**Fast desktop filament printer: open chassis**

**Who and why**
- Print services run rows of desktop printers all day and repair them on site. They need quicker jobs and short stops.
- We supply the working machine: frame, motion, heated bed, print head and electrics. Outer covers follow as a separate project.

**Volume**
- 200 a year.

**Performance**
- Print field at least 220 × 190 mm, height at least 180 mm.
- Head speed 500 mm/s, acceleration 20,000 mm/s².
- Nozzle to 350 °C. Bed to 120 °C, within 15 minutes from cold.
- Prints up to 2 kg. A hand pressing on the bed with 120 N must not shift it.
- The bed and its print stay put when power fails.

**Size and mass**
- At most 470 mm wide, 450 mm deep and 500 mm high, moving leads included.
- At most 24 kg.

**Must fit**
- Filament of 1.75 mm, from a spool at the right side.
- Mains of 100 V AC through an IEC C14 inlet, 500 W at most.
- Wired network, RJ45.

**Environment and safety**
- Indoor desk or rack. With covers on, air around the bed may reach 60 °C.
- Electrical safety to IEC 62368-1.

**Upkeep**
- Finished prints come off without tools.
- Nozzle, fans, sensors and the head's drive are replaced with hand tools, without taking the frame apart.
- A failed part on the head can be unplugged by itself.

**Our shop and suppliers**
- A small machine builder with machining, sheet-metal work, welding, polymer printing and finishing. Regular suppliers offer castings, mouldings, extrusions, rubber parts, circuit boards, springs, motors and standard motion parts.

# The design

**What 20,000 mm/s² asks**

Every kilogram moved quickly costs 20 N. A 42 mm stepper of 0.55 N m at 2 A, limited to 1.77 A by its driver, gives 0.49 N m. On a 20-tooth 2 mm pulley (6.37 mm pitch radius) that is 76 N at standstill. I count on 30 N at 500 mm/s. The layout must therefore keep the print, the bed and the large motors out of the fast axes.

| Choice | Option | Result |
|---|---|---|
| Fast axes | Bed moves front to rear | Even a light 1.2 kg bed with a 2 kg print needs 3.2 × 20 = 64 N. Loses. |
| | X motor rides on the beam | 0.65 + 0.39 kg needs 21 N, plus its Y rotor, from one 30 N drive. Little reserve. |
| | **Two fixed motors, crossed belts** | 0.65 × 20 = 13 N, shared by two motors. Chosen. |
| Bed lift | Belt | 62 N of bed and print falls when power fails. Loses. |
| | **Two Tr8 × 2 screws** | Fine steps, and thread friction can hold the bed. Chosen. |
| Frame | Profile bars | Rail and rod positions depend on corner joints and need shimming. Loses. |
| | **Two milled plates, three folded walls** | One plate carries both rails and the upper rod seats. Chosen. |

The front feet share the rods' screws. With the rear pair under the rods too, about 30 N pushing rearward at deck height would lift the front pair. The rear feet therefore have their own screws in the base, 100 mm behind the rods. That adds 201 N × 100 / 310 = 65 N and makes about 95 N.

**Beam, belts and motors**

The head weighs about 0.35 kg and the beam 0.3 kg. The worst case is a 45° move, where one motor does nearly all the work: (0.35 + 0.65) × 20 / 2.83 = 7 N. Its rotor, about 0.2 kg at the belt, adds 0.2 × 28 = 6 N. That makes 13 N, but the belt then runs at 707 mm/s, where the motor has less than 30 N.

The beam is a 4 mm aluminium strip, 13 mm wide, with a 9 mm guide rail screwed underneath. Head inertia bends it sideways by 7 × 330³ / (48 × 1.34 × 10⁸ N mm²) = 0.04 mm. The Y rails stand 330 mm apart.

The belts run 19 and 29 mm above the deck. Each has a swinging front arm pushed by a set screw against a steel plate. On the head, two rocking jaws each clamp two belt ends.

**Lifting a hot bed straight**

Four 10 mm rods sit in bores in base and deck. Bed and print weigh about 6.3 kg. With the print and a 120 N hand at the sheet's edge, 129 mm from the middle, the nearer screw carries 21 + 0.9 × (20 + 120) = 147 N. Its motor lifts 100 N, briefly 160 N; lifting without the hand takes 39 N.

A carrier 20 K warmer than the frame grows 322 × 23.6 × 10⁻⁶ × 20 = 0.15 mm between rods. The left bushings are fixed, and the right ones slide by 0.5 mm. The hot plate stands on ceramic spacers, with foam beneath its heater. One of its screws locates it, while the other three pass 5.5 mm holes.

Heating the 1.5 kg plate by 100 K takes 135 kJ, or 7.5 minutes at 300 W before losses. At 24 V that would be 12.5 A through a moving cable, so the mat runs on mains at 3 A, with a relay and a thermal fuse. A temperature sensor bonded under the plate with the mat could not be replaced with hand tools. It is therefore a ring lug under one screw on the plate's right edge, and its plug is tied to the carrier beside it. A spring-steel sheet on magnets lifts off with the print.

**Pushing filament from a light head**

A small round motor drives the feed wheel through 10:50 gears. At 0.25 N m and the wheel groove's 3.5 mm radius the push is up to 71 N. A 12 N spring, 22.5 mm from the lever's pivot, presses the wheels together 9.5 mm from it: 28 N.

The bought all-metal hot end is rated for 350 °C. A bright aluminium shield, 6 mm above the heater block, protects the nylon body.

**Materials and processes at 200 a year**

Sixteen polymer shapes would need sixteen moulds, so they are sintered. Sheet parts need only standard bending tools.

| Pieces | Material | Process and what it asks |
|---|---|---|
| Deck, base, carrier, hot plate, beam | Aluminium 6061-T6 | Milled; related seats cut in one set-up |
| Motor mounts | Aluminium 6061-T6 | Milled from square bar; open pulley room |
| Feet, idler posts, collars | Aluminium 6061-T6 | Turned; post ends faced to set belt height |
| Stop sleeves | Stainless steel 303 | Turned |
| Walls, tray, bay cover, pressure plates | Steel DC01 | Laser cut, folded where needed; 4.8 mm holes for M4 absorb bend scatter |
| Head, extruder, jaws, tensioners, small holders | PA12 | Sintered; brass inserts, critical seats reamed |
| Build sheet | Spring steel | Laser cut, blackened |
| Heat shield | Aluminium 5052-H32 | Laser cut, left bright |
| Insulation | Silicone foam | Laser cut |
| Controller board | FR4 | Four-layer board, assembled |
| Lever spring | Spring steel | Coiled |

Rails, rods, bushings, motors, screws and nuts, belts, idlers, hot end, fans, probe, power supply, relay and computer are bought.

**Electrics and moving leads**

The electrics sit in a tray behind the rear wall, outside the warm space, under a vented cover with a fan. Inlet, supply, base, hot plate and carrier are earthed at one stud.

The head harness rises past a mast at the rear and arches to the head, where seven in-line plugs separate its devices. The bed cable is clipped to the rear wall at half stroke, so only a short loop moves.

**Building and repairing it**

1. Fix rods and Z motors to the base, then lower the finished bed over them.
2. Pin and screw the walls to the deck, and lower this frame over the rods.
3. Fit rails, beam with head, motor drives and tensioners.
4. Thread and clamp the belts, then fit the head's back, duct and blower.
5. Fit the wired tray, its cover and the build sheet.

For a belt change, two screws free the blower, and three more free the duct and the head's back, exposing the jaws. The nozzle unscrews from below.

**Check against the brief**

- Print field and height: met, 250 × 211 × 203 mm between stops against 220 × 190 × 180 mm.
- 500 mm/s: expected along X and Y, but the motor's torque curve at 24 V must confirm the 30 N I count on; diagonals to be tested.
- 20,000 mm/s²: with those 30 N, force is sufficient along X and Y, where a motor needs at most 0.65 × 20 / 2 + 0.2 × 20 = 10.5 N; diagonals and print quality to be tested.
- Nozzle 350 °C: met by the hot end's rating; nylon temperature to be tested.
- Bed 120 °C in 15 minutes: to be tested; about 10 minutes expected. How closely the sensor at the plate's edge follows the mat has to be tested too.
- 2 kg print and 120 N hand: to be tested. Motor force suffices: even without friction, 147 N at the sheet's edge turns the screw with 147 × 2 / 6.28 = 47 N mm, and the motor holds 170 × 0.8 / 1.2 = 113 N mm. But the screw is the motor's shaft, so the motor's bearings take that load endwise. Their maker must state the load and play they allow; if these fall short, each screw needs a thrust bearing.
- Holding without power: to be tested. The thread locks only while friction exceeds about 0.09; if the bed creeps, the screws need brakes.
- Size: 420 × 400 mm without the leads, within 470 × 450 mm. The harness stands about 450 mm high, of 500 mm, with the head near the middle; its height and sideways reach at the ends of travel are to be tested.
- Mass: met, about 22 kg of 24 kg: milled plates 9.5, sheet steel 7.2, bought parts 4.1, small parts and leads about 1.3 kg.
- Filament, inlet and network: met, by the funnel at the right, the C14 inlet and the RJ45 socket.
- 500 W: met by estimate, 300 W for the bed plus about 130 W for the rest.
- 60 °C air and IEC 62368-1: to be tested.
- Tool-free print removal and separate head plugs: met.
- Hand-tool repairs: met, the Y switch together with its block. The bed's temperature sensor comes off with one screw and its plug.
- 200 a year: the processes suit it, with no moulds; the shop's hours are still to be worked out.

Weak spots:

- Replacing an X/Y motor also loosens its mount and frees one idler.
- At motor stall, the belt jaws rely partly on clamping friction; they must be proved at 76 N plus the belt's tension.
- The full 71 N feed push depends on the wheels' bite and needs a test; if they slip, the lever spring must be stiffer.

design.py (build123d, millimetres) builds the pieces and their assembly, and ends with product, the parts list, where each made piece names the folder of its shop programs. Its other words: bodies: what moves as one, the first standing still; joins: how the copies of a body hold; joints: a tree, each at 0 in the pose drawn; stops: copies that meet at the end of a range; couples: gears, screws, belts and cables; followers: pushed along until they touch; springs: their two ends; cables: drawn only; order: each copy with the way it comes from, and how far; show: about six seconds of the product at work; carries: the load of its use; yearly: how many are made in a year; spec: the ratings, loads, sizes and flows of such a product; drives: what moves each axis; tools: tool points with their payload. Part 1 of 4:

FILE: design.py
"""G-ZERO: the chassis of a CoreXY filament printer, without its outer covers."""

import math

from build123d import *


SIDES = (-1, 1)
CUT = Mode.SUBTRACT
CLEAR = {2: 2.4, 2.5: 2.9, 3: 3.4, 4: 4.5, 5: 5.5}  # ISO 273 medium
INSERT_D, INSERT_L, INSERT_HOLE = 4, 4, 6  # M3 heat-set insert, and the depth of its hole
FAN_INSERT_D = 3.5  # M2.5
CAP_ROOM = 6.2  # counterbore for an M3 cap screw
LEAD_IN = 0.4
WASHER_T, SHIM_T = 0.5, 1  # ISO 7089 M3 or a DIN 137 wave washer drawn flat, and a DIN 988 shim
LIMITER_D, LIMITER_L = 4.5, 5.5  # a knurled brass sleeve takes a screw's clamping force off the nylon
CLINCH = {3: (4.2, 6.3, 1.5), 4: (5.4, 7.9, 2)}  # self-clinching nuts: shank, body and its height

# Deck and base
FRAME_W, FRAME_D, FRONT_RIGHT_R, CORNER_R = 420, 400, 24, 3
BASE_Z, BASE_T = 28, 10
DECK_Z, DECK_T = 310, 8
BASE_TOP, DECK_UNDER = BASE_Z + BASE_T, DECK_Z - DECK_T
OPENING_X, OPENING_REAR, OPENING_FRONT, OPENING_R = 151, 149, -172, 10
STEP_X, STEP_RISE = 35.5, 17.5  # the opening is shorter at the front right
NOTCH_X, NOTCH_Y, NOTCH_R = (65, 124), 181.5, 6
LEAD_NOTCH_R = 5
LEAD_NOTCHES = [(s * x, y) for s in SIDES for x, y in ((FRAME_W / 2, 158), (167, FRAME_D / 2))]
DECK_SLOT_AT, DECK_SLOT = (189, -187), (20, 6)
TUBE_HOLE, COUPLING_THREAD, TUBE_GRIP = (135, 190), 6, 3.9  # the feed tube passes the deck in a push-fit coupling, M6
FUNNEL_X, FUNNEL_Y, FUNNEL_DROP, FUNNEL_D, FUNNEL_MOUTH, FUNNEL_SOCKET, FUNNEL_THROAT = (190, FRAME_W / 2), 179, 35, 14, 11, 8, 3  # the filament comes in from the spool's side
FUNNEL_SCREWS, BRACKET_T = [(185, FUNNEL_Y + s * 6) for s in SIDES], 4
SPARE_HOLES = [(-150, 190), (55, 190), (150, 190), (-15, -183), (15, -183), (-172.5, -43), (172.5, -43), (-200, 154), (-165, 154)]  # M3, for covers and camera
CHAMBER_SENSOR_AT = SPARE_HOLES[6]
MAST_SCREW, MAST_AT, MAST_W, MAST_H, MAST_TIES, MAST_TUNNEL_Y = SPARE_HOLES[1], (76, 192), 12, 46, (14, 40), 185  # it holds the harness behind and over the belts
BASE_WAY, BASE_WAY_D = (90, 185), 20  # the Z leads come up here with their plugs on
LEAD_CLIPS, BASE_EARTH_AT = [(BASE_WAY[0], 115), (-105, 15), (105, 15)], (190, 172)
FOOT_D, FOOT_H, FOOT_WEB, FOOT_BORE, FOOT_EDGE, PAD_D, PAD_H = 32, 24, 6, 10, 0.5, 30, 4

# Walls
WALL_T, BEND_R = 2, 1.5
WALL_X, WALL_H, WALL_FLANGE = 185, DECK_UNDER - BASE_TOP, 23
LEFT_FRONT, RIGHT_FRONT, FRONT_RETURN, REAR_RETURN = -197, -175, 21, 14.5
WALL_REAR = OPENING_REAR + WALL_T
WALL_SCREW_X, WALL_SCREW_YS = 195, (134, 94, 34, -26, -96, -154)
WALL_HOLE = 4.8  # ISO 273 coarse for M4, which takes up the bends' scatter
REAR_HALF, REAR_FLANGE_HALF, REAR_SCREW_Y = 172, 166, 162.5
REAR_TOP_XS, REAR_FOOT_XS = range(-150, 151, 50), range(-125, 126, 50)
FOOT_SCREW_X, FOOT_SCREW_YS = 198, (120, 64, 4, -61, -140)  # they come from under the base, into clinched nuts
ACCESS_D, ACCESS_X = 9, 197  # the driver reaches the deck's screws through the lower flanges
WALL_PIN_D, WALL_PIN_L, WALL_PIN_SEAT, WALL_PIN_YS, REAR_PIN_XS = 3, 8, 5, (114, -125), (-125, 125)  # two pins locate each wall under the deck
SIDE_SCREWS = [(s * WALL_SCREW_X, y) for s in SIDES for y in WALL_SCREW_YS]
DECK_WALL_SCREWS = SIDE_SCREWS + [(x, REAR_SCREW_Y) for x in REAR_TOP_XS]
BASE_WALL_SCREWS = [(s * FOOT_SCREW_X, y) for s in SIDES for y in FOOT_SCREW_YS] + [(x, REAR_SCREW_Y) for x in REAR_FOOT_XS]
WALL_PINS = [(s * WALL_SCREW_X, y) for s in SIDES for y in WALL_PIN_YS] + [(x, REAR_SCREW_Y) for x in REAR_PIN_XS]
TIE_SLIT_HS, TIE_SLIT_W, TIE_SLIT_REACH = (46, 103, 160, 217), 4, 10  # round the right rear corner
WALL_WAY, WALL_WAY_D = (134, 16), 16  # y, and height over the base, of the bed cable's grommet
SLEEVE_D, P_CLIP_T, P_CLIP_REACH = 10, 1, 11
P_CLIPS = [(-130, BASE_TOP + WALL_WAY[1]), (0, 160)]  # x and z of the bed cable on the rear wall; the second lies at half the bed's stroke

# MGN9H guides
RAIL_W, RAIL_H, RAIL_PITCH, RAIL_SEAT = 9, 6.5, 20, 3
CARRIAGE_W, CARRIAGE_L, CARRIAGE_H, CARRIAGE_ACROSS, CARRIAGE_ALONG, CARRIAGE_THREAD = 20, 39.9, 10, 15, 16, 3
RAIL_X, Y_RAIL_MID, Y_RAIL_L, Y_RAIL_HOLES = 165, -6, 296, 15
X_RAIL_L, X_RAIL_HOLES = 309, 16
Y_RAIL_YS = [Y_RAIL_MID + RAIL_PITCH * (k - (Y_RAIL_HOLES - 1) / 2) for k in range(Y_RAIL_HOLES)]
X_RAIL_XS = [RAIL_PITCH * (k - (X_RAIL_HOLES - 1) / 2) for k in range(X_RAIL_HOLES)]
OVER_ROD_YS = (Y_RAIL_YS[1], Y_RAIL_YS[11])  # these rail holes run into the rods' seats, and take short screws
Y_STOP_X, Y_STOP_Y, STOP_SLEEVE_D, STOP_SLEEVE_H = 172.5, -120.7, 5.5, 4  # a sleeve beside each rail stops the head's fan 1.5 short of the deck

BEAM_Y, HEAD_X, CARRIER_TOP = 2, 12, 99

# Beam
BEAM_HALF, BEAM_W, BEAM_T, BEAM_END_W, BEAM_FLARE_X, BEAM_FLARE_R = 177, 13, 4, 27, 149, 3.5
BEAM_TOP = CARRIAGE_H + BEAM_T
BEAM_SCREW_X, IDLER_X, IDLER_Y = RAIL_X - CARRIAGE_ACROSS / 2, RAIL_X + CARRIAGE_ACROSS / 2, CARRIAGE_ALONG / 2

# NEMA 17 motors and the 2GT belt drive; heights are over the deck
MOTOR_W, MOTOR_CHAMFER, MOTOR_HOLES, MOTOR_PILOT, SHAFT_D, SHAFT_L = 42, 4, 31, 22, 5, 24
XY_MOTOR_L, Z_MOTOR_L = 48, 23
MOTOR_X, MOTOR_Y = 188, 179
MOTOR_SCREWS = [(a * MOTOR_HOLES / 2, b * MOTOR_HOLES / 2) for a in SIDES for b in SIDES]
MOUNT_H, MOUNT_PLATE, MOUNT_WALL, MOUNT_R, MOUNT_HOLE = 38, 4, 10, 6.5, 3.5
BACK_IDLER = (17, 1)  # inward and rearward from the motor's shaft
BELT_PITCH, BELT_W, BELT_BACK, BELT_LAND, BELT_TIP = 2, 6, 0.38, 0.254, 1.0  # from the pitch line
PULLEY_TEETH, FLANGE_D, PULLEY_HUB, PLAIN_R = 20, 16, 7.5, 6
PITCH_R = PULLEY_TEETH * BELT_PITCH / (2 * math.pi)
LOWER, UPPER = 19, 29
IDLER_L, IDLER_CORE_D, COLLAR_H = 9, 5, 3.5  # with the collar, an axle takes 2.5 of the carriage's 3 of thread
POST_D, POST_BORE, SLEEVE_EDGE = 7, 3.2, 0.3
POST_SEAT_D, POST_SPIGOT = 7.1, 3  # the rear posts stand in the deck, and locate the motors' mounts
SHORT_POST, MIDDLE_POST, LONG_POST = UPPER - IDLER_L / 2 - BEAM_TOP, LOWER - IDLER_L / 2 + POST_SPIGOT, UPPER - IDLER_L / 2 + POST_SPIGOT
LEVEL = {-1: UPPER, 1: LOWER}  # the belt that each side's motor drives
REAR_IDLER = (MOTOR_X - MOTOR_HOLES / 2, MOTOR_Y - MOTOR_HOLES / 2)

# Tensioners: distances outward from the middle, and rearward from the idler
FRONT_IDLER_X, FRONT_IDLER_Y = IDLER_X + 2 * PITCH_R, {-1: -187, 1: -170}
TENSIONER_OUTLINE = [(207, 10), (204, 13), (140, 13), (140, -5), (145, -10), (196, -10), (196, 0), (207, 0)]
TENSIONER_FOOT, TENSIONER_SEAT_X, TENSIONER_SCREW = 4, 147.5, (143.5, 9.5)
TENSIONER_ANCHOR, ANCHOR_HOLE = (178, 4), 5  # a screw from under the deck takes the belt's turning moment
ABUTMENT_X, ABUTMENT_Y, ABUTMENT_H = (150, 177), (7, 13), 9
PRESSURE_PLATE = (10, 8, 1.5)  # the adjuster's tip bears on steel
ARM_X, ARM_Y, ARM_H, ARM_CHEEK, ARM_WINDOW, ARM_BOSS = (147, 200), (-7.5, 5), 20.5, 8, 18.5, 0.5
PIVOT_X, PIVOT_Y, PIVOT_SINK, ADJUSTER_X, ADJUSTER_H = 153, -1.25, 7.5, 168, 5
SEAT_H = {s: LEVEL[s] - IDLER_L / 2 - ARM_BOSS - ARM_CHEEK for s in SIDES}

# Home switches and the cable clip
SWITCH_BLOCK_X, SWITCH_BLOCK_Y, SWITCH_BLOCK_H, SWITCH_BLOCK_SCREW = (151.5, 168), (133, 153), 16, (159, 145.5)
SWITCH_SIZE, SWITCH_AT, BUTTON_TRAVEL = (8.2, 6, 2.7), (160, 8.5), 1.4  # x and height of its button
SWITCH_Y = SWITCH_BLOCK_Y[0] + 0.4  # its case lies behind the stop face, and the carriage presses the button by 1
STOP_BLOCK_X, STOP_BLOCK_Y, STOP_BLOCK_H, STOP_ROOF_X, STOP_ROOF_H = (-163.5, -152), (3, 15.5), 38, -168.5, 24.5
SENSOR_H, SENSOR_X, SENSOR_SCREW_X = 33, (-38, -22.2), -27
CLIP_X, CLIP_W, CLIP_Y, CLIP_H, CLIP_PEG_Y, CLIP_SCREW_Y, CLIP_WAY_Y = 152, 8, (154, 183), 13, 157, 178, 167

# Z axis and bed
ROD_D, ROD_L, ROD_X, ROD_YS, ROD_SEAT, ROD_POCKET = 10, 274, 161, (73, -123), 6, 5  # a rod enters the deck by 4, and ends 1 under its seat's floor
RODS = [(s * ROD_X, y) for s in SIDES for y in ROD_YS]
FRONT_RODS, REAR_RODS = RODS[1::2], RODS[::2]
REAR_FEET = [(x, y + 100) for x, y in REAR_RODS]  # under the rods, a light push at deck height would tip the machine
Z_SCREWS = [(s * ROD_X, sum(ROD_YS) / 2) for s in SIDES]
Z_SCREW_D, Z_LEAD, Z_SCREW_L = 8, 2, 270  # Tr8 x 2
Z_MOTOR_SCREWS = [(x + a, y + b) for x, y in Z_SCREWS for a, b in MOTOR_SCREWS]
Z_SCREW_SINK = 3.5
BUSHING_D, BUSHING_L, BUSHING_FLANGE, BUSHING_FLANGE_T, BUSHING_HOLES = 19, 47, 30, 6, 20.5  # medium length, square flange
BUSHING_SINK_D, BUSHING_SINK = 7.5, 4.1
BUSHING_SCREWS = [(x + a * BUSHING_HOLES / 2, y + b * BUSHING_HOLES / 2) for x, y in RODS for a in SIDES for b in SIDES]
FIXED_RODS, FLOATING_RODS, FIXED_SCREWS, FLOATING_SCREWS = RODS[:2], RODS[2:], BUSHING_SCREWS[:8], BUSHING_SCREWS[8:]
BUSHING_FLOAT, SHOULDER_L = 0.5, 2.5  # the right bushings slide sideways on shoulder screws as the carrier warms and grows by 0.15
NUT_D, NUT_L, NUT_FLANGE, NUT_FLANGE_T, NUT_PCD, NUT_HOLE = 14, 16, 28, 4, 20, 14.5
NUT_SCREWS = [(x + a * NUT_PCD / 2, y + b * NUT_PCD / 2) for x, y in Z_SCREWS for a, b in ((1, 0), (0, 1), (-1, 0), (0, -1))]
CARRIER_W, CARRIER_D, CARRIER_T, CARRIER_Y = 356, 245, 10, -21
TIE_SLOT, TIE_SLOTS = (6, 3.2), [(x, y) for x in (140.5, 153) for y in (91, 41.5)]
PLUG_TIE_Y = -46  # a third pair of slots holds the fixed half of the bed sensor's plug
CARRIER_WAY, CARRIER_WAY_D = (133, -25), 10
BED_W, BED_D, BED_R, BED_AT = 250, 235, 4, (4, -22)
PLATE_T, SHEET_T, FILM_T, SPACER_H, SPACER_D = 10, 0.5, 0.5, 6, 8
BED_SCREWS = [(a * (BED_W / 2 - 5), b * (BED_D / 2 - 5)) for a in SIDES for b in SIDES]
NUT_SLOT_Z, NUT_SLOT_BACK = (3.8, 7.2), 3.6  # an ISO 4032 M4 nut lies in each corner of the plate, with a flat on the slot's back
FINGER_W, FINGER_D, FINGER_H, FINGER_R = 144, 10, 6, 6  # fingers lift the sheet by its front edge here
BED_FLOAT = 5.5  # three of the four screws slide in the carrier as the plate grows by 0.6
SHEET_CUT_W, SHEET_CUT_D = 144, 4
BED_PIN_D, BED_PIN_L, BED_PIN_H, BED_PINS = 2, 8, 2.5, [(s * 67, BED_D / 2 - SHEET_CUT_D + 1) for s in SIDES]
MAGNET_D, MAGNET_H, MAGNET_POCKET = 12, 4, 4.2  # bonded flush with the hot plate's face
MAGNETS = [(x, y) for x in (-96, -32, 32, 96) for y in (-88, 0, 88)]
MAT_W, MAT_D, MAT_T = 238, 205, 1.5
MAT_NOTCH_X, MAT_NOTCH_Y, MAT_PATCH = 98, (-32, 46), (24, 20, 3)
POCKET_W, POCKET_D, POCKET_R, POCKET_H, FOAM_T = 246, 208, 6, 3, 8  # foam under the mat keeps the carrier within 20 K of the chamber
CHAMBER_X, CHAMBER_Y = (70, 115), (-46, 48)  # the mains cable is stripped only in this closed room in the foam
FUSE_AT, BED_EARTH_AT, CARRIER_EARTH_AT = (107, 38), (107, -24), (88, -58)
BED_SENSOR_AT = (-78, PLATE_T / 2)  # y and height on the plate's right edge, where a hex key reaches its screw
PLATE_UNDER = CARRIER_TOP + SPACER_H
SHEET_TOP = PLATE_UNDER + PLATE_T + SHEET_T + FILM_T

# Head: x from the nozzle, y from the middle of the beam, heights over the deck
NOZZLE_Y, NOZZLE_H = -29, -36
CHEEK_Y = CARRIAGE_W / 2 + 0.5
SOLE_X, SOLE_T, BODY_X, SHOULDER_X = 19.5, 7, 22, 26
TONGUE_X, TONGUE_L = 12, 1.5  # the sole's tongue locates the head's back
SHROUD_X, SHROUD_FRONT, SHROUD_H, SHROUD_BORE, TUNNEL_D, TUNNEL_STEP, THROAT_D, THROAT_H = 16, -45, -13, 23, 26, -38.5, 24, 1
SHIELD_T, SHIELD_SLOT, SHIELD_SCREWS = 0.5, 6.6, [(s * 12.5, -14) for s in SIDES]
SLAB_H = (14.5, 24)
CARRIAGE_SCREWS = [(a * CARRIAGE_ALONG / 2, b * CARRIAGE_ACROSS / 2) for a in SIDES for b in SIDES]
JAW_H, JAW_FRONT, JAW_REAR, JAW_T, JAW_KEY, BELT_END_L, BELT_SQUEEZE = (14.8, 33), -2.6, 3.4, 4, 3, 18, 0.1
BELT_LINE = IDLER_Y - PITCH_R
BELT_ENDS = [(s, h, BELT_LINE if h != LEVEL[s] else -BELT_LINE) for s in SIDES for h in (LOWER, UPPER)]
JAW_MID = (LOWER + UPPER) / 2
JAW_SCREWS, BACK_SCREW = [(s * (BODY_X - BELT_END_L / 2), JAW_MID) for s in SIDES], (0, JAW_MID)
SOLE_SCREWS = [(s * 16, -SOLE_T / 2) for s in SIDES]
BACK_Y, BACK_SINK, BACK_STOP_X = CHEEK_Y + 7, 3.5, -31
BACK_OUTLINE = [(-SOLE_X, -SOLE_T), (SOLE_X, -SOLE_T), (BODY_X, 8), (BODY_X, 20), (30, 28), (30, 50), (10, 66), (-14, 66), (-33.5, 56), (-33.5, 47), (BACK_STOP_X, 42), (BACK_STOP_X, 21.5), (-BODY_X, 18), (-BODY_X, 8)]
GUARD_R, GUARD_ANGLES, GUARD_FRONT, GUARD_WAY = (21, 33), (-20, 78), 3.4, (66, 27)  # the harness enters at this angle and radius
GUARD_SLIT, GUARD_EYE, GUARD_EYE_D = 5.5, -7, 8  # the harness is pressed in through the slit; the eye lies at this angle
FAN_W, FAN_T, FAN_HOLES, FAN_H, FAN_SINK = 30, 10, 24, 6, 1.6
FAN_SCREWS = [(a * FAN_HOLES / 2, FAN_H + b * FAN_HOLES / 2) for a in SIDES for b in SIDES]
BLOWER_H, BLOWER_TURN, BLOWER_T = 42, 22, 15
BLOWER_EARS, BLOWER_MOUTH, BLOWER_MOUTH_W = ((-23, 20), (20, -18)), (-17.3, -25.4), 20  # 5015 blower
DUCT_WALL, DUCT_EAR_T = 1.2, 5
DUCT_WAY = [(25, -8, 0, 20, 15), (19, -20, 50, 21, 13), (4, -27, 80, 24, 9), (-9, -29.5, 72, 26, 6)]  # y, height, turn, width, depth
PROBE_AT, PROBE_TURN, PROBE_H, PROBE_HOLES, PROBE_ARM_T = (-23, -41), 108, 8.5, 18, 6.5
SINK_D, SINK_BOTTOM, SINK_SCREW_X = 20, SHROUD_H, 6.5
BLOCK_H, HEATER_AT, THERMISTOR_AT = (-31, -19.5), (-7.5, -26.5), (5.5, -26)  # y from the nozzle, height
TUBE_D, FILAMENT_WAY = 4, 2
GUIDE_H, GUIDE_SEAT_D = (9.5, 31), 4.1  # the guide tube reaches into heat sink and extruder, and lines them up

# Extruder, in the head's frame
MODULE, PINION_TEETH, GEAR_TEETH, WHEEL_TEETH = 0.5, 10, 50, 17
FEED_H, WHEEL_X, WHEEL_D = 38, MODULE * WHEEL_TEETH / 2, 8
FEED_MOTOR_H = FEED_H + math.sqrt((MODULE * (PINION_TEETH + GEAR_TEETH) / 2 + 0.05) ** 2 - WHEEL_X ** 2)
FEED_MOTOR_D, FEED_MOTOR_L, FEED_PILOT, FEED_EARS, FEED_EAR_TURN = 36.5, 17.5, 16, 43.85, -25
MOTOR_FACE_Y, GEAR_ROOM_Y, HOUSING_Y, WHEEL_ROOM_Y, FRONT_Y = -14.5, -18, -22, -36, -42.5
GEAR_Y, WHEEL_TEETH_Y, IDLE_WHEEL_END = (-21.5, -18.5), (-27, -24.5), -32
BEARING_D, BEARING_W, PRESS = 8, 2.5, 0.1  # MR85, and the interference of steel in nylon
BEARING_SLIP, PRELOAD_GAP = 0.05, 0.6  # the front bearing slides on a wave washer, which takes up the halves' scatter
LEVER_PIN_L, WHEEL_PIN_L, WHEEL_PIN_FLOOR = 20, 12, 0.6
PRINT_PLAY, FEED_MOTOR_SINK = 0.3, 0.5
HOUSING_OUTLINE = [(-23, SLAB_H[1]), (25, SLAB_H[1]), (25, 46), (7, 64), (-12, 66.5), (-24.5, 66.5), (-24.5, 57), (-23, 52)]
HOUSING_SCREWS = [(-12.5, 54.5), (15.6, 28.5)]
EXTRUDER_SCREWS, EXTRUDER_FOOT = [(s * 22, -28.5) for s in SIDES], 4
TOWER_X, TOWER_TOP, TUBE_SOCKET = (-10.5, 3.6), 58, 12
LEVER_PIVOT, LEVER_R, LEVER_TIP_X, LEVER_TOP = (7.2, 28.5), 3.4, (TOWER_X[1] + 1, 8.6), 56  # the tip stands clear, so that the wheels themselves set their gap
TAB_Y, TAB_TOP = (-45, -34), 70  # a thumb opens the lever here
SPRING_AT = (-34.6, 51)  # y and height
SPRING_D, SPRING_WIRE, SPRING_L, SPRING_FREE = 5.4, 0.7, 8, 10  # it presses with 12 N, which is 28 N between the wheels

# Electronics bay behind the rear wall, as seen from behind: u to the right, v up from its middle
BAY_Z, BAY_GAP = 147, 4
TRAY_W, TRAY_H, TRAY_DEPTH, TRAY_T = 320, 202, 41, 1.5
TRAY_SCREWS = [(a * 148, b * 80) for a in SIDES for b in SIDES]
PILLARS, PILLAR_L = [(a * 148, b * 89) for a in SIDES for b in SIDES], 40
SUPPLY_AT, SUPPLY_SIZE, SUPPLY_SCREWS = (32, -37), (215, 115, 30), [(a * 75, b * 25) for a in SIDES for b in SIDES]
RELAY_AT, RELAY_HOLES = (-120, -55), 47.5
INLET_V, INLET_CUT, INLET_HOLES, INLET_W = 8, (47.5, 27.5), 62, 22
EARTH_AT, EARTH_LUGS = (-98, 8), {"inlet": 240, "supply": 300, "bed": 30, "frame": 170}  # the way each lug points
NETWORK_AT, NETWORK_CUT, NETWORK_HOLES, NETWORK_BODY, NETWORK_EAR_T = (63, 24), (15, 13), 28, (18, 16, 25), 5  # v and height of the RJ45 panel socket, which fills its window
WAY_D, GLAND_HOLE, WAY_SLIT = 12, 12.5, 7  # M12 glands; the leads are laid in through slits with their plugs on, and the cover shuts these
BOARD_AT, BOARD_SIZE, BOARD_T, BOARD_LIFT = (58, 61), (156, 68), 1.6, 6
BOARD_HOLES = [(u, v) for u in (-73, 0, 73) for v in (-29.5, 29.5)]
PLUGS = {"A": (57, 28), "Z1": (35, 28), "Z2": (13, 28), "B": (-14, 28), "head": (-52, 27), "power": (-58, -25), "computer": (-69, -4),
         "relay": (-11, -28.5), "bay fan": (11, -28.5), "Y switch": (26, -28.5), "bed sensor": (41, -28.5), "chamber sensor": (56, -28.5)}
COMPUTER_AT, COMPUTER_HOLES = (-70, 64), [(u, v) for u in (-19, 39) for v in (-24.5, 24.5)]
BAY_FAN_AT, BAY_FAN_W, BAY_FAN_HOLES = (70, 66), 40, 32
VENT, VENTS = (50, 4), [(u, v) for u in (-30, 32, 94) for v in range(-80, 1, 10)]
TOP_WAYS, FOOT_WAY, SIDE_WAY, SENSOR_WAY, EARTH_WAY, WAY_W = (130, -MAST_AT[0], -130), -BASE_WAY[0], 27, 55, -66, 27  # u, u, v, v, v, and all their heights over the tray's back


def block(x, y, z, mode=Mode.ADD):
    """A box between three pairs of coordinates."""
    with Locations((min(x), min(y), min(z))):
        Box(abs(x[1] - x[0]), abs(y[1] - y[0]), abs(z[1] - z[0]), align=Align.MIN, mode=mode)


def rounds(axis, points, d, span, mode=Mode.ADD):
    """Cylinders along an axis over a span; the points give the other two coordinates."""
    k = "XYZ".index(axis)
    with Locations(*[(*p[:k], sum(span) / 2, *p[k:]) for p in points]):
        Cylinder(d / 2, abs(span[1] - span[0]), rotation=((0, 90, 0), (90, 0, 0), (0, 0, 0))[k], mode=mode)


def holes(axis, points, d, span):
    rounds(axis, points, d, span, CUT)


def seats(points, d, mouth, floor, lead=LEAD_IN):
    """Upright bores from a face at the height mouth, with a lead-in."""
    holes("Z", points, d, (mouth, floor))
    way = math.copysign(1, floor - mouth)
    with Locations(*[(x, y, mouth + way * lead / 2) for x, y in points]):
        Cone(d / 2 + lead, d / 2, lead, rotation=(0 if way > 0 else 180, 0, 0), mode=CUT)


def both(half):
    return (-half, half)


def polar(radius, angle, about=(0, 0)):
    return (about[0] + radius * math.cos(math.radians(angle)), about[1] + radius * math.sin(math.radians(angle)))


def shifted(points, by):
    return [(u + by[0], v + by[1]) for u, v in points]


def across(y):
    """The upright sketch plane at y, with x to the right; it extrudes toward the front."""
    return Plane.XZ.offset(-y)


def outline(points, radius=0):
    with BuildSketch(mode=Mode.PRIVATE) as shape:
        add(Face(Wire.make_polygon(points)))
        if radius:
            fillet(shape.vertices(), radius)
    return shape.sketch


def turned(profile):
    """Revolves a profile of (radius, z) about Z."""
    revolve(Plane.XZ * outline(profile), Axis.Z)


def frame_outline():
    with BuildSketch(mode=Mode.PRIVATE) as shape:
        Rectangle(FRAME_W, FRAME_D)
        corners = shape.vertices().sort_by(lambda v: v.X - v.Y)
        fillet(corners[-1], FRONT_RIGHT_R)
        fillet([v for v in shape.vertices() if abs(v.X) + abs(v.Y) > (FRAME_W + FRAME_D) / 2 - 1], CORNER_R)
    return shape.sketch


def motor_outline():
    with BuildSketch(mode=Mode.PRIVATE) as shape:
        Rectangle(MOTOR_W, MOTOR_W)
        chamfer(shape.vertices(), MOTOR_CHAMFER)
    return shape.sketch


MOUNT_SCREWS = [(s * (MOTOR_X + a), MOTOR_Y + b) for s in SIDES for a, b in MOTOR_SCREWS[1:]]  # a motor's fourth screw is the rear idler's axle
REAR_IDLERS = [(s * REAR_IDLER[0], REAR_IDLER[1]) for s in SIDES]
BACK_IDLERS = {s: (s * (MOTOR_X - BACK_IDLER[0]), MOTOR_Y + BACK_IDLER[1]) for s in SIDES}
PIVOTS = [(s * PIVOT_X, FRONT_IDLER_Y[s] + PIVOT_Y) for s in SIDES]
TENSIONER_SCREWS = [(s * TENSIONER_SCREW[0], FRONT_IDLER_Y[s] + TENSIONER_SCREW[1]) for s in SIDES]
POST_SEATS, Y_STOPS = REAR_IDLERS + list(BACK_IDLERS.values()), [(s * Y_STOP_X, Y_STOP_Y) for s in SIDES]
DECK_M3 = [(s * RAIL_X, y) for s in SIDES for y in Y_RAIL_YS] + TENSIONER_SCREWS + [SWITCH_BLOCK_SCREW] + SPARE_HOLES + Y_STOPS + FUNNEL_SCREWS
THREAD_RELIEFS = [(s * RAIL_X, y) for s in SIDES for y in OVER_ROD_YS]
DECK_M4 = DECK_WALL_SCREWS + PIVOTS
TENSIONER_ANCHORS = [(s * TENSIONER_ANCHOR[0], FRONT_IDLER_Y[s] + TENSIONER_ANCHOR[1]) for s in SIDES]
DECK_CLEAR = MOUNT_SCREWS + TENSIONER_ANCHORS + [(CLIP_X, CLIP_SCREW_Y), (CLIP_X, CLIP_PEG_Y)]


def make_deck():
    right_front = OPENING_FRONT + STEP_RISE
    with BuildPart() as deck:
        with BuildSketch():
            add(frame_outline())
            add(outline([(-OPENING_X, OPENING_REAR), (-OPENING_X, OPENING_FRONT), (STEP_X, OPENING_FRONT), (STEP_X + STEP_RISE, right_front),
                         (OPENING_X, right_front), (OPENING_X, OPENING_REAR)], OPENING_R), mode=CUT)
            with Locations((sum(NOTCH_X) / 2, FRAME_D / 2)):
                RectangleRounded(NOTCH_X[1] - NOTCH_X[0], FRAME_D - 2 * NOTCH_Y, NOTCH_R, mode=CUT)
            with Locations(*LEAD_NOTCHES):
                Circle(LEAD_NOTCH_R, mode=CUT)
            with Locations(DECK_SLOT_AT):
                SlotOverall(*DECK_SLOT, mode=CUT)
        extrude(amount=DECK_T)
        holes("Z", DECK_M3, 3, (0, DECK_T))
        holes("Z", DECK_M4, 4, (0, DECK_T))
        holes("Z", DECK_CLEAR, CLEAR[3], (0, DECK_T))
        holes("Z", [TUBE_HOLE], COUPLING_THREAD, (0, DECK_T))
        holes("Z", WALL_PINS, WALL_PIN_D, (0, WALL_PIN_SEAT))
        seats(POST_SEATS, POST_SEAT_D, DECK_T, 0)
        seats(RODS, ROD_D, 0, ROD_POCKET)  # H7
        holes("Z", THREAD_RELIEFS, CLEAR[3], (0, ROD_POCKET))
    return deck.part


def make_base():
    with BuildPart() as base:
        extrude(frame_outline(), BASE_T)
        holes("Z", BASE_WALL_SCREWS, WALL_HOLE, (0, BASE_T))
        holes("Z", RODS, CLEAR[5], (0, BASE_T))
        seats(RODS, ROD_D, BASE_T, BASE_T - ROD_SEAT)  # H7
        holes("Z", Z_SCREWS, MOTOR_PILOT + 0.1, (0, BASE_T))  # NEMA 17
        holes("Z", Z_MOTOR_SCREWS, CLEAR[3], (0, BASE_T))
        holes("Z", Z_MOTOR_SCREWS, CAP_ROOM, (BASE_T - Z_SCREW_SINK, BASE_T))
        holes("Z", [BASE_WAY], BASE_WAY_D, (0, BASE_T))
        holes("Z", [BASE_EARTH_AT], 4, (0, BASE_T))
        holes("Z", REAR_FEET, 5, (0, BASE_T))
    return base.part


def make_foot():
    with BuildPart() as foot:
        Cylinder(FOOT_D / 2, FOOT_H, align=(Align.CENTER, Align.CENTER, Align.MIN))
        chamfer(foot.edges().filter_by(GeomType.CIRCLE), FOOT_EDGE)
        holes("Z", [(0, 0)], CLEAR[5], (0, FOOT_H))
        holes("Z", [(0, 0)], FOOT_BORE, (0, FOOT_H - FOOT_WEB))
    return foot.part


def flange(edge, at, span, leg, way, t, bores=(), slits=()):
    """A flange on the edge "+x", "-x", "+y" or "-y" of a web that lies on z = 0. at: its outer face; span: where it runs along the edge;
    leg: its outside length; way: 1 folds it up, -1 down; bores: (along, height from the web's outer face, diameter or size); slits: (along, width, height)."""
    return dict(edge=edge, at=at, span=span, leg=leg, way=way, t=t, bores=bores, slits=slits)


def folded(edge, at, span, leg, way, t, bores, slits):
    """The bend and the leg of a flange, in place."""
    out, bend = int(edge[0] + "1"), BEND_R + t
    skin, k = (0 if way > 0 else t), "xy".index(edge[1])
    side = Plane.XZ.offset(-span[0]) if k == 0 else Plane.YZ.offset(span[0])
    ordered = lambda across_edge, along: (across_edge, along) if k == 0 else (along, across_edge)
    with BuildPart(mode=Mode.PRIVATE) as fold:
        with BuildSketch(side):
            with Locations((at - out * bend, skin + way * bend)):
                Circle(bend)
                Circle(BEND_R, mode=CUT)
            with Locations((at - out * bend / 2, skin + way * bend / 2)):
                Rectangle(bend, bend, mode=Mode.INTERSECT)
            with Locations((at - out * t / 2, skin + way * (leg + bend) / 2)):
                Rectangle(t, leg - bend)
        extrude(amount=span[1] - span[0], dir=(*ordered(0, 1), 0))
        for along, height, size in bores:
            z = skin + way * height
            if isinstance(size, tuple):
                block(*ordered((at, at - out * t), (along - size[0] / 2, along + size[0] / 2)), (z - size[1] / 2, z + size[1] / 2), CUT)
            else:
                holes(edge[1].upper(), [(along, z)], size, (at, at - out * t))
        for along, width, reach in slits:
            block(*ordered((at, at - out * bend), (along - width / 2, along + width / 2)), (skin, skin + way * reach), CUT)
    return fold.part


WALL_BEND, TRAY_BEND = BEND_R + WALL_T, BEND_R + TRAY_T
RETURN_SPAN = (WALL_BEND + 1, WALL_H - WALL_BEND - 1)


def side_flanges(side):
    """A side wall lies with x along the machine's depth, y up, and z to the right."""
    front = LEFT_FRONT if side < 0 else RIGHT_FRONT
    span = (front + WALL_BEND + 1, WALL_REAR - WALL_BEND - 1)
    upper = [(y, WALL_SCREW_X - WALL_X, d) for ys, d in ((WALL_SCREW_YS, WALL_HOLE), (WALL_PIN_YS, WALL_PIN_D + 0.2)) for y in ys]
    lower = [(y, FOOT_SCREW_X - WALL_X, CLINCH[4][0]) for y in FOOT_SCREW_YS] + [(y, ACCESS_X - WALL_X, ACCESS_D) for y in WALL_SCREW_YS]
    slits = [(h, TIE_SLIT_W, TIE_SLIT_REACH) for h in TIE_SLIT_HS] if side > 0 else []
    return [flange("+x", WALL_REAR, RETURN_SPAN, REAR_RETURN, -side, WALL_T, slits=slits), flange("-x", front, RETURN_SPAN, FRONT_RETURN, 1, WALL_T),
            flange("+y", WALL_H, span, WALL_FLANGE, side, WALL_T, upper), flange("-y", 0, span, WALL_FLANGE, side, WALL_T, lower)]


def side_web(side):
    front, rear = (LEFT_FRONT if side < 0 else RIGHT_FRONT) + WALL_BEND, WALL_REAR - WALL_BEND
    with BuildSketch(mode=Mode.PRIVATE) as web:
        with Locations(((front + rear) / 2, WALL_H / 2)):
            Rectangle(rear - front, WALL_H - 2 * WALL_BEND)
        if side < 0:
            with Locations(WALL_WAY):
                Circle(WALL_WAY_D / 2, mode=CUT)
        else:
            with Locations(*[(rear, h) for h in TIE_SLIT_HS]):
                SlotOverall(2 * TIE_SLIT_REACH, TIE_SLIT_W, mode=CUT)
    return web.sketch


def make_left_wall():
    with BuildPart() as wall:
        extrude(side_web(-1), WALL_T)
        add([folded(**f) for f in side_flanges(-1)])
    return wall.part


def make_right_wall():
    with BuildPart() as wall:
        extrude(side_web(1), WALL_T)
        add([folded(**f) for f in side_flanges(1)])
    return wall.part


STANDOFF_D, STUD_D = 4.2, 4  # self-clinching
REAR_STANDOFFS = shifted(TRAY_SCREWS, (0, BAY_Z - BASE_TOP))
P_CLIP_SCREWS = [(x, z + P_CLIP_REACH) for x, z in P_CLIPS]
REAR_FLANGES = [flange(edge, at, both(REAR_FLANGE_HALF), WALL_FLANGE, 1, WALL_T, [(x, REAR_SCREW_Y - OPENING_REAR, d) for xs, d in rows for x in xs])
                for edge, at, rows in (("+y", WALL_H, ((REAR_TOP_XS, WALL_HOLE), (REAR_PIN_XS, WALL_PIN_D + 0.2))), ("-y", 0, ((REAR_FOOT_XS, CLINCH[4][0]), (REAR_TOP_XS, ACCESS_D))))]


def rear_web():
    with BuildSketch(mode=Mode.PRIVATE) as web:
        with Locations((0, WALL_H / 2)):
            Rectangle(2 * REAR_HALF, WALL_H - 2 * WALL_BEND)
        with Locations(*REAR_STANDOFFS):
            Circle(STANDOFF_D / 2, mode=CUT)
        with Locations(*[(-x, z - BASE_TOP) for x, z in P_CLIP_SCREWS]):
            Circle(CLINCH[3][0] / 2, mode=CUT)
    return web.sketch


def make_rear_wall():
    with BuildPart() as wall:
        extrude(rear_web(), WALL_T)
        add([folded(**f) for f in REAR_FLANGES])
    return wall.part


BOARD_STANDOFFS, COMPUTER_STANDOFFS = shifted(BOARD_HOLES, BOARD_AT), shifted(COMPUTER_HOLES, COMPUTER_AT)
RELAY_SCREWS = [(RELAY_AT[0], RELAY_AT[1] + s * RELAY_HOLES / 2) for s in SIDES]
INLET_SCREWS = [INLET_V + s * INLET_HOLES / 2 for s in SIDES]
BAY_FAN_SCREWS = shifted([(a * BAY_FAN_HOLES / 2, b * BAY_FAN_HOLES / 2) for a in SIDES for b in SIDES], BAY_FAN_AT)
TRAY_ALONG, TRAY_UP = both(TRAY_W / 2 - TRAY_BEND - 0.5), both(TRAY_H / 2 - TRAY_BEND - 0.5)
NETWORK_SCREWS = [(NETWORK_AT[0] + s * NETWORK_HOLES / 2, NETWORK_AT[1]) for s in SIDES]


def keyholes(*ways):
    """Cable ways (along, diameter) in a flange of the tray, each with a slit to its edge."""
    return [bore for along, d in ways for bore in ((along, WAY_W, d), (along, (WAY_W + TRAY_DEPTH) / 2, (WAY_SLIT, TRAY_DEPTH - WAY_W)))]


TRAY_FLANGES = [flange("+x", TRAY_W / 2, TRAY_UP, TRAY_DEPTH, 1, TRAY_T, keyholes((SIDE_WAY, GLAND_HOLE), (SENSOR_WAY, WAY_D))),
                flange("-x", -TRAY_W / 2, TRAY_UP, TRAY_DEPTH, 1, TRAY_T, [(INLET_V, INLET_W, INLET_CUT), (*NETWORK_AT, NETWORK_CUT), (EARTH_WAY, WAY_W, WAY_D)]
                       + [(*at, CLEAR[3]) for at in [(v, INLET_W) for v in INLET_SCREWS] + NETWORK_SCREWS]),
                flange("+y", TRAY_H / 2, TRAY_ALONG, TRAY_DEPTH, 1, TRAY_T, keyholes(*zip(TOP_WAYS, (WAY_D, GLAND_HOLE, WAY_D)))),
                flange("-y", -TRAY_H / 2, TRAY_ALONG, TRAY_DEPTH, 1, TRAY_T, keyholes((FOOT_WAY, WAY_D)))]


def tray_web():
    with BuildSketch(mode=Mode.PRIVATE) as web:
        Rectangle(TRAY_W - 2 * TRAY_BEND, TRAY_H - 2 * TRAY_BEND)
        for points, d in ((TRAY_SCREWS + PILLARS, CLEAR[3]), (shifted(SUPPLY_SCREWS, SUPPLY_AT), CLEAR[4]), (RELAY_SCREWS + [EARTH_AT], STUD_D),
                          (BOARD_STANDOFFS + COMPUTER_STANDOFFS, STANDOFF_D)):
            with Locations(*points):
                Circle(d / 2, mode=CUT)
    return web.sketch


def make_tray():
    with BuildPart() as tray:
        extrude(tray_web(), TRAY_T)
        add([folded(**f) for f in TRAY_FLANGES])
    return tray.part


def make_bay_cover():
    with BuildPart() as cover:
        with BuildSketch():
            RectangleRounded(TRAY_W, TRAY_H, CORNER_R)
            with Locations(*PILLARS, *BAY_FAN_SCREWS):
                Circle(CLEAR[3] / 2, mode=CUT)
            with Locations(*VENTS):
                SlotOverall(*VENT, mode=CUT)
            for v, length in ((-12, 22), (-6, 32), (0, 36), (6, 32), (12, 22)):  # the fan's grille
                with Locations((BAY_FAN_AT[0], BAY_FAN_AT[1] + v)):
                    SlotOverall(length, VENT[1], mode=CUT)
        extrude(amount=TRAY_T)
    return cover.part


def make_controller_board():
    with BuildPart() as board:
        with BuildSketch():
            RectangleRounded(*BOARD_SIZE, CORNER_R)
            with Locations(*BOARD_HOLES):
                Circle(3.2 / 2, mode=CUT)
        extrude(amount=BOARD_T)
    return board.part


def make_left_mount():
    inside = MOTOR_W / 2 - MOUNT_WALL
    with BuildPart() as mount:
        extrude(motor_outline(), MOUNT_H)
        with BuildSketch():  # the pulley's room opens to the front and the inside
            with Locations((MOTOR_W / 2 - inside, inside - MOTOR_W / 2)):
                RectangleRounded(MOTOR_W, MOTOR_W, MOUNT_R)
        extrude(amount=MOUNT_H - MOUNT_PLATE, mode=CUT)
        holes("Z", [(0, 0)], MOTOR_PILOT + 0.1, (MOUNT_H - MOUNT_PLATE, MOUNT_H))  # NEMA 17
        holes("Z", MOTOR_SCREWS, MOUNT_HOLE, (0, MOUNT_H))
        holes("Z", [BACK_IDLER], 3, (MOUNT_H - MOUNT_PLATE, MOUNT_H))
    return mount.part


def mirrored(part):
    with BuildPart() as other:
        add(part)
        mirror(about=Plane.YZ, mode=Mode.REPLACE)
    return other.part


def make_right_mount():
    return mirrored(make_left_mount())


def sleeve(d, bore, length):
    with BuildPart() as tube:
        Cylinder(d / 2, length, align=(Align.CENTER, Align.CENTER, Align.MIN))
        chamfer(tube.edges().filter_by(GeomType.CIRCLE), SLEEVE_EDGE)
        holes("Z", [(0, 0)], bore, (0, length))
    return tube.part


def make_short_post():
    return sleeve(POST_D, POST_BORE, SHORT_POST)


def make_middle_post():
    return sleeve(POST_D, POST_BORE, MIDDLE_POST)


def make_long_post():
    return sleeve(POST_D, POST_BORE, LONG_POST)


def make_stop_sleeve():
    return sleeve(STOP_SLEEVE_D, POST_BORE, STOP_SLEEVE_H)


def make_axle_collar():
    return sleeve(POST_D, POST_BORE, COLLAR_H)


BEAM_HOLES = [(s * x, b * IDLER_Y) for s in SIDES for x in (BEAM_SCREW_X, IDLER_X) for b in SIDES]


def make_beam():
    flare = (BEAM_END_W - BEAM_W) / 2
    quarter = [(BEAM_FLARE_X, BEAM_W / 2), (BEAM_FLARE_X + flare, BEAM_END_W / 2), (BEAM_HALF, BEAM_END_W / 2)]
    end = quarter + [(x, -y) for x, y in quarter[::-1]]
    with BuildPart() as beam:
        extrude(outline(end + [(-x, -y) for x, y in end], BEAM_FLARE_R), BEAM_T, dir=(0, 0, 1))
        holes("Z", [(x, 0) for x in X_RAIL_XS], 3, (0, BEAM_T))  # MGN9 rail
        holes("Z", BEAM_HOLES, POST_BORE, (0, BEAM_T))  # MGN9H carriages
    return beam.part


def tensioner_base(seat):
    """The right-hand form, about the idler's axis in y."""
    with BuildPart() as base:
        extrude(outline(TENSIONER_OUTLINE), seat, dir=(0, 0, 1))
        block((0, TENSIONER_SEAT_X), both(20), (TENSIONER_FOOT, seat), CUT)
        block(ABUTMENT_X, ABUTMENT_Y, (seat, seat + ABUTMENT_H))
        chamfer(base.edges().group_by(Axis.Z)[-1].filter_by(Axis.Y), 2)
        holes("Z", [TENSIONER_SCREW], CLEAR[3], (0, seat))
        holes("Z", [(PIVOT_X, PIVOT_Y)], CLEAR[4], (0, seat))
        holes("Z", [TENSIONER_ANCHOR], INSERT_D, (0, ANCHOR_HOLE))
        w, h, t = PRESSURE_PLATE
        block((ADJUSTER_X - w / 2 - PRINT_PLAY, ADJUSTER_X + w / 2 + PRINT_PLAY), (ABUTMENT_Y[0], ABUTMENT_Y[0] + t), (seat + ADJUSTER_H - h / 2, seat + ABUTMENT_H), CUT)
    return base.part


def make_pressure_plate():
    with BuildPart() as plate:
        with BuildSketch():
            RectangleRounded(*PRESSURE_PLATE[:2], 1)
        extrude(amount=PRESSURE_PLATE[2])
    return plate.part


def make_right_tensioner():
    return tensioner_base(SEAT_H[1])


def make_left_tensioner():
    return mirrored(tensioner_base(SEAT_H[-1]))


def make_right_arm():
    with BuildPart() as arm:
        block(ARM_X, ARM_Y, (0, ARM_H))
        chamfer(arm.edges().filter_by(Axis.Z), 2)
        block((FRONT_IDLER_X - ARM_WINDOW / 2, FRONT_IDLER_X + ARM_WINDOW / 2), ARM_Y, (ARM_CHEEK, ARM_CHEEK + IDLER_L + 2 * ARM_BOSS), CUT)
        for h, turn in ((ARM_BOSS / 2, 0), (IDLER_L + 1.5 * ARM_BOSS, 180)):  # the cones lead the idler in, and bear on its core only
            with Locations((FRONT_IDLER_X, 0, ARM_CHEEK + h)):
                Cone(4.2, 2.7, ARM_BOSS, rotation=(turn, 0, 0))
        holes("Z", [(FRONT_IDLER_X, 0)], CLEAR[3], (0, ARM_H))
        holes("Z", [(FRONT_IDLER_X, 0)], INSERT_D, (0, ARM_CHEEK - 1))  # the insert goes in from below
        holes("Z", [(PIVOT_X, PIVOT_Y)], CLEAR[4], (0, ARM_H))
        holes("Z", [(PIVOT_X, PIVOT_Y)], 7.6, (ARM_H - PIVOT_SINK, ARM_H))
        holes("Y", [(ADJUSTER_X, ADJUSTER_H)], CLEAR[3], ARM_Y)
        holes("Y", [(ADJUSTER_X, ADJUSTER_H)], INSERT_D, (ARM_Y[1] - INSERT_L, ARM_Y[1]))
    return arm.part


def make_left_arm():
    return mirrored(make_right_arm())

def make_switch_block():
    (w, depth, t), (x, h), front = SWITCH_SIZE, SWITCH_AT, SWITCH_BLOCK_Y[0]
    with BuildPart() as holder:
        block(SWITCH_BLOCK_X, SWITCH_BLOCK_Y, (0, SWITCH_BLOCK_H))
        chamfer(holder.edges().group_by(Axis.Z)[-1], 0.6)
        block((RAIL_X - RAIL_W / 2 - 0.2, SWITCH_BLOCK_X[1]), (front, Y_RAIL_MID + Y_RAIL_L / 2), (0, RAIL_H + 0.1), CUT)  # it butts on the rail's end
        block((x - w / 2 - PRINT_PLAY, x + w / 2 + PRINT_PLAY), (front, SWITCH_Y + depth), (h - t / 2, h + t / 2 + PRINT_PLAY), CUT)
        holes("X", [(SWITCH_Y + depth + 0.8, h + 0.5)], 3, (x - w / 2, SWITCH_BLOCK_X[1]))  # the lead's way
        holes("Z", [SWITCH_BLOCK_SCREW], CLEAR[3], (0, SWITCH_BLOCK_H))
        holes("Z", [SWITCH_BLOCK_SCREW], CAP_ROOM, (SWITCH_BLOCK_H - 6, SWITCH_BLOCK_H))
    return holder.part


MAGNET_FACE_X = -BEAM_SCREW_X - CAP_ROOM / 2


def make_stop_block():
    screw = [(-BEAM_SCREW_X, IDLER_Y)]
    with BuildPart() as stop:
        block(STOP_BLOCK_X, STOP_BLOCK_Y, (BEAM_TOP, STOP_BLOCK_H))
        block((STOP_ROOF_X, STOP_BLOCK_X[0]), STOP_BLOCK_Y, (STOP_ROOF_H, STOP_BLOCK_H))
        block((STOP_BLOCK_X[0], -BEAM_SCREW_X), (BEAM_END_W / 2 + 0.1, STOP_BLOCK_Y[1]), (BEAM_TOP - 3, BEAM_TOP))  # the lip keeps it square
        holes("Z", screw, LIMITER_D, (BEAM_TOP, STOP_BLOCK_H))
        holes("Z", screw, CAP_ROOM, (BEAM_TOP + LIMITER_L, SENSOR_H))
        block((MAGNET_FACE_X, STOP_BLOCK_X[1]), (IDLER_Y - CAP_ROOM / 2, IDLER_Y + CAP_ROOM / 2), (SENSOR_H - 5.5, STOP_BLOCK_H), CUT)  # the sensor runs in here
        holes("X", [(IDLER_Y, SENSOR_H + 1)], 4.1, (MAGNET_FACE_X - 2, MAGNET_FACE_X))
    return stop.part


def make_cable_clip():
    with BuildPart() as clip:
        block(both(CLIP_W / 2), CLIP_Y, (0, CLIP_H))
        fillet(clip.edges().filter_by(Axis.X).group_by(Axis.Z)[-1].sort_by(Axis.Y)[0], 9)
        holes("X", [(CLIP_WAY_Y, 1)], 6, both(CLIP_W / 2))
        holes("Z", [(0, CLIP_SCREW_Y)], INSERT_D, (0, INSERT_HOLE))
        rounds("Z", [(0, CLIP_PEG_Y)], 3, (-3, 0))
    return clip.part


def make_mast():
    (x, y), front = MAST_AT, NOTCH_Y + 0.2
    left, right, foot = x - MAST_W / 2, x + MAST_W / 2, (MAST_SCREW[1] - 5, MAST_SCREW[1] + 5)
    with BuildPart() as mast:
        block((left, right), (front, y), (-DECK_T, MAST_H))
        chamfer(mast.edges().group_by(Axis.Z)[-1], 1)
        block((MAST_SCREW[0] - 5, left + 1), foot, (0, BRACKET_T))
        block((NOTCH_X[0] + 0.2, left + 1), (NOTCH_Y + NOTCH_R, foot[1]), (-DECK_T, 0))  # the notch's corner keeps it square
        holes("Z", [MAST_AT], 7, (-DECK_T, MAST_H))
        holes("X", [(MAST_TUNNEL_Y, h) for h in MAST_TIES], 3, (left, right))
        holes("Z", [MAST_SCREW], CLEAR[3], (0, BRACKET_T))
    return mast.part


def make_inlet_funnel():
    (near, far), axis = FUNNEL_X, [(FUNNEL_Y, -FUNNEL_DROP)]
    throat = near + FUNNEL_SOCKET + FUNNEL_THROAT
    with BuildPart() as funnel:
        block((FUNNEL_SCREWS[0][0] - 4, near + 6), (FUNNEL_Y - 10, FUNNEL_Y + 10), (-BRACKET_T, 0))
        block((near, near + 6), (FUNNEL_Y - 5, FUNNEL_Y + 5), (-FUNNEL_DROP, 0))
        rounds("X", axis, FUNNEL_D, FUNNEL_X)
        holes("X", axis, TUBE_GRIP, (near, near + FUNNEL_SOCKET))
        holes("X", axis, FILAMENT_WAY, FUNNEL_X)
        with Locations(((throat + far) / 2, *axis[0])):
            Cone(FILAMENT_WAY / 2, FUNNEL_MOUTH / 2, far - throat, rotation=(0, 90, 0), mode=CUT)
        holes("Z", FUNNEL_SCREWS, CLEAR[3], (-BRACKET_T, 0))
    return funnel.part


BED_DATUM, *BED_FLOATERS = shifted(BED_SCREWS, BED_AT)
CARRIER_M3 = NUT_SCREWS + FLOATING_SCREWS + [CARRIER_EARTH_AT]
CHANNEL_L = 14  # from the cable hole in under the plate


def pocket_outline(inset=0):
    with BuildSketch(mode=Mode.PRIVATE) as shape:
        RectangleRounded(POCKET_W - 2 * inset, POCKET_D - 2 * inset, POCKET_R - inset)
    return shape.sketch


def make_carrier():
    with BuildPart() as carrier:
        with BuildSketch():
            with Locations((0, CARRIER_Y)):
                RectangleRounded(CARRIER_W, CARRIER_D, CORNER_R)
            with Locations(*TIE_SLOTS, *[(x, PLUG_TIE_Y) for x, _ in TIE_SLOTS[::2]]):
                SlotOverall(*TIE_SLOT, rotation=90, mode=CUT)
            with Locations(*FLOATING_RODS):
                SlotCenterToCenter(BUSHING_FLOAT, BUSHING_D + 0.02, mode=CUT)
        extrude(amount=CARRIER_T)
        chamfer([edge for wire in carrier.faces().sort_by(Axis.Z)[0].inner_wires().sort_by(SortBy.LENGTH)[-2:] for edge in wire.edges()], LEAD_IN)
        with BuildSketch(Plane.XY.offset(CARRIER_T)):
            with Locations(BED_AT):
                add(pocket_outline())
            with Locations((CARRIER_WAY[0] - CHANNEL_L / 2, CARRIER_WAY[1])):
                SlotCenterToCenter(CHANNEL_L, CARRIER_WAY_D)
        extrude(amount=-POCKET_H, mode=CUT)
        seats(FIXED_RODS, BUSHING_D, 0, CARRIER_T)  # H7
        holes("Z", Z_SCREWS, NUT_HOLE, (0, CARRIER_T))
        holes("Z", FIXED_SCREWS, 4, (0, CARRIER_T))
        holes("Z", CARRIER_M3, 3, (0, CARRIER_T))
        holes("Z", [BED_DATUM], CLEAR[4], (0, CARRIER_T))
        holes("Z", BED_FLOATERS, BED_FLOAT, (0, CARRIER_T))
        holes("Z", [CARRIER_WAY], CARRIER_WAY_D, (0, CARRIER_T))
    return carrier.part


def make_insulation():
    with BuildPart() as foam:
        with BuildSketch():
            add(pocket_outline(0.5))
            with Locations((sum(CHAMBER_X) / 2, sum(CHAMBER_Y) / 2)):
                RectangleRounded(CHAMBER_X[1] - CHAMBER_X[0], CHAMBER_Y[1] - CHAMBER_Y[0], 4, mode=CUT)
            with Locations((POCKET_W / 2, CARRIER_WAY[1] - BED_AT[1])):
                Rectangle(POCKET_W - 2 * CHAMBER_X[1] + 2, CARRIER_WAY_D, mode=CUT)
        extrude(amount=FOAM_T)
    return foam.part


NUT_SLOTS = [Location((x, y), math.degrees(math.atan2(math.copysign(1, y), math.copysign(1, x)))) for x, y in BED_SCREWS]  # x points out through the corner


def finger_recess():
    with BuildSketch(mode=Mode.PRIVATE) as shape:
        with Locations((0, -BED_D / 2)):
            RectangleRounded(FINGER_W, 2 * FINGER_D, FINGER_R)
    return shape.sketch


def make_hot_plate():
    with BuildPart() as plate:
        with BuildSketch():
            RectangleRounded(BED_W, BED_D, BED_R)
        extrude(amount=PLATE_T)
        extrude(Plane.XY.offset(PLATE_T) * finger_recess(), -FINGER_H, mode=CUT)
        with Locations(*[slot * Pos(-NUT_SLOT_BACK, 0, NUT_SLOT_Z[0]) for slot in NUT_SLOTS]):
            Box(15, 30, NUT_SLOT_Z[1] - NUT_SLOT_Z[0], align=(Align.MIN, Align.CENTER, Align.MIN), mode=CUT)
        holes("Z", BED_SCREWS, CLEAR[4], (0, PLATE_T))
        holes("Z", MAGNETS, MAGNET_D + 0.1, (PLATE_T - MAGNET_POCKET, PLATE_T))
        holes("Z", [FUSE_AT, BED_EARTH_AT], 3, (0, PLATE_T))
        holes("X", [BED_SENSOR_AT], 3, (BED_W / 2 - 8, BED_W / 2))
        holes("Z", BED_PINS, BED_PIN_D, (0, PLATE_T))
    return plate.part


def sheet_outline():
    half, rear = SHEET_CUT_W / 2, BED_D / 2
    with BuildSketch(mode=Mode.PRIVATE) as shape:
        RectangleRounded(BED_W, BED_D, BED_R)
        add(outline([(-half, rear), (SHEET_CUT_D - half, rear - SHEET_CUT_D), (half - SHEET_CUT_D, rear - SHEET_CUT_D), (half, rear)]), mode=CUT)
    return shape.sketch


def make_build_sheet():
    with BuildPart() as sheet:
        extrude(sheet_outline(), SHEET_T)
    return sheet.part


def make_print_film():
    with BuildPart() as film:
        extrude(sheet_outline(), FILM_T)
    return film.part


def turned_point(point, angle, about):
    return polar(math.hypot(*point), math.degrees(math.atan2(point[1], point[0])) + angle, about)


PROBE_SCREWS = [polar(s * PROBE_HOLES / 2, PROBE_TURN, PROBE_AT) for s in SIDES]
SINK_SCREWS = [(s * SINK_SCREW_X, NOZZLE_Y) for s in SIDES]
BLOWER_SCREWS = [turned_point(ear, BLOWER_TURN, (0, BLOWER_H)) for ear in BLOWER_EARS]
FEED_MOTOR_SCREWS = [polar(s * FEED_EARS / 2, FEED_EAR_TURN, (0, FEED_MOTOR_H)) for s in SIDES]
HARNESS_WAY = polar(GUARD_WAY[1], GUARD_WAY[0], (0, FEED_MOTOR_H))
JAW_PAD, LIP_Y = BELT_W / 2 - 0.6, BELT_LINE + BELT_TIP
RIB_HALF = (UPPER - LOWER - BELT_W) / 2 - 0.2
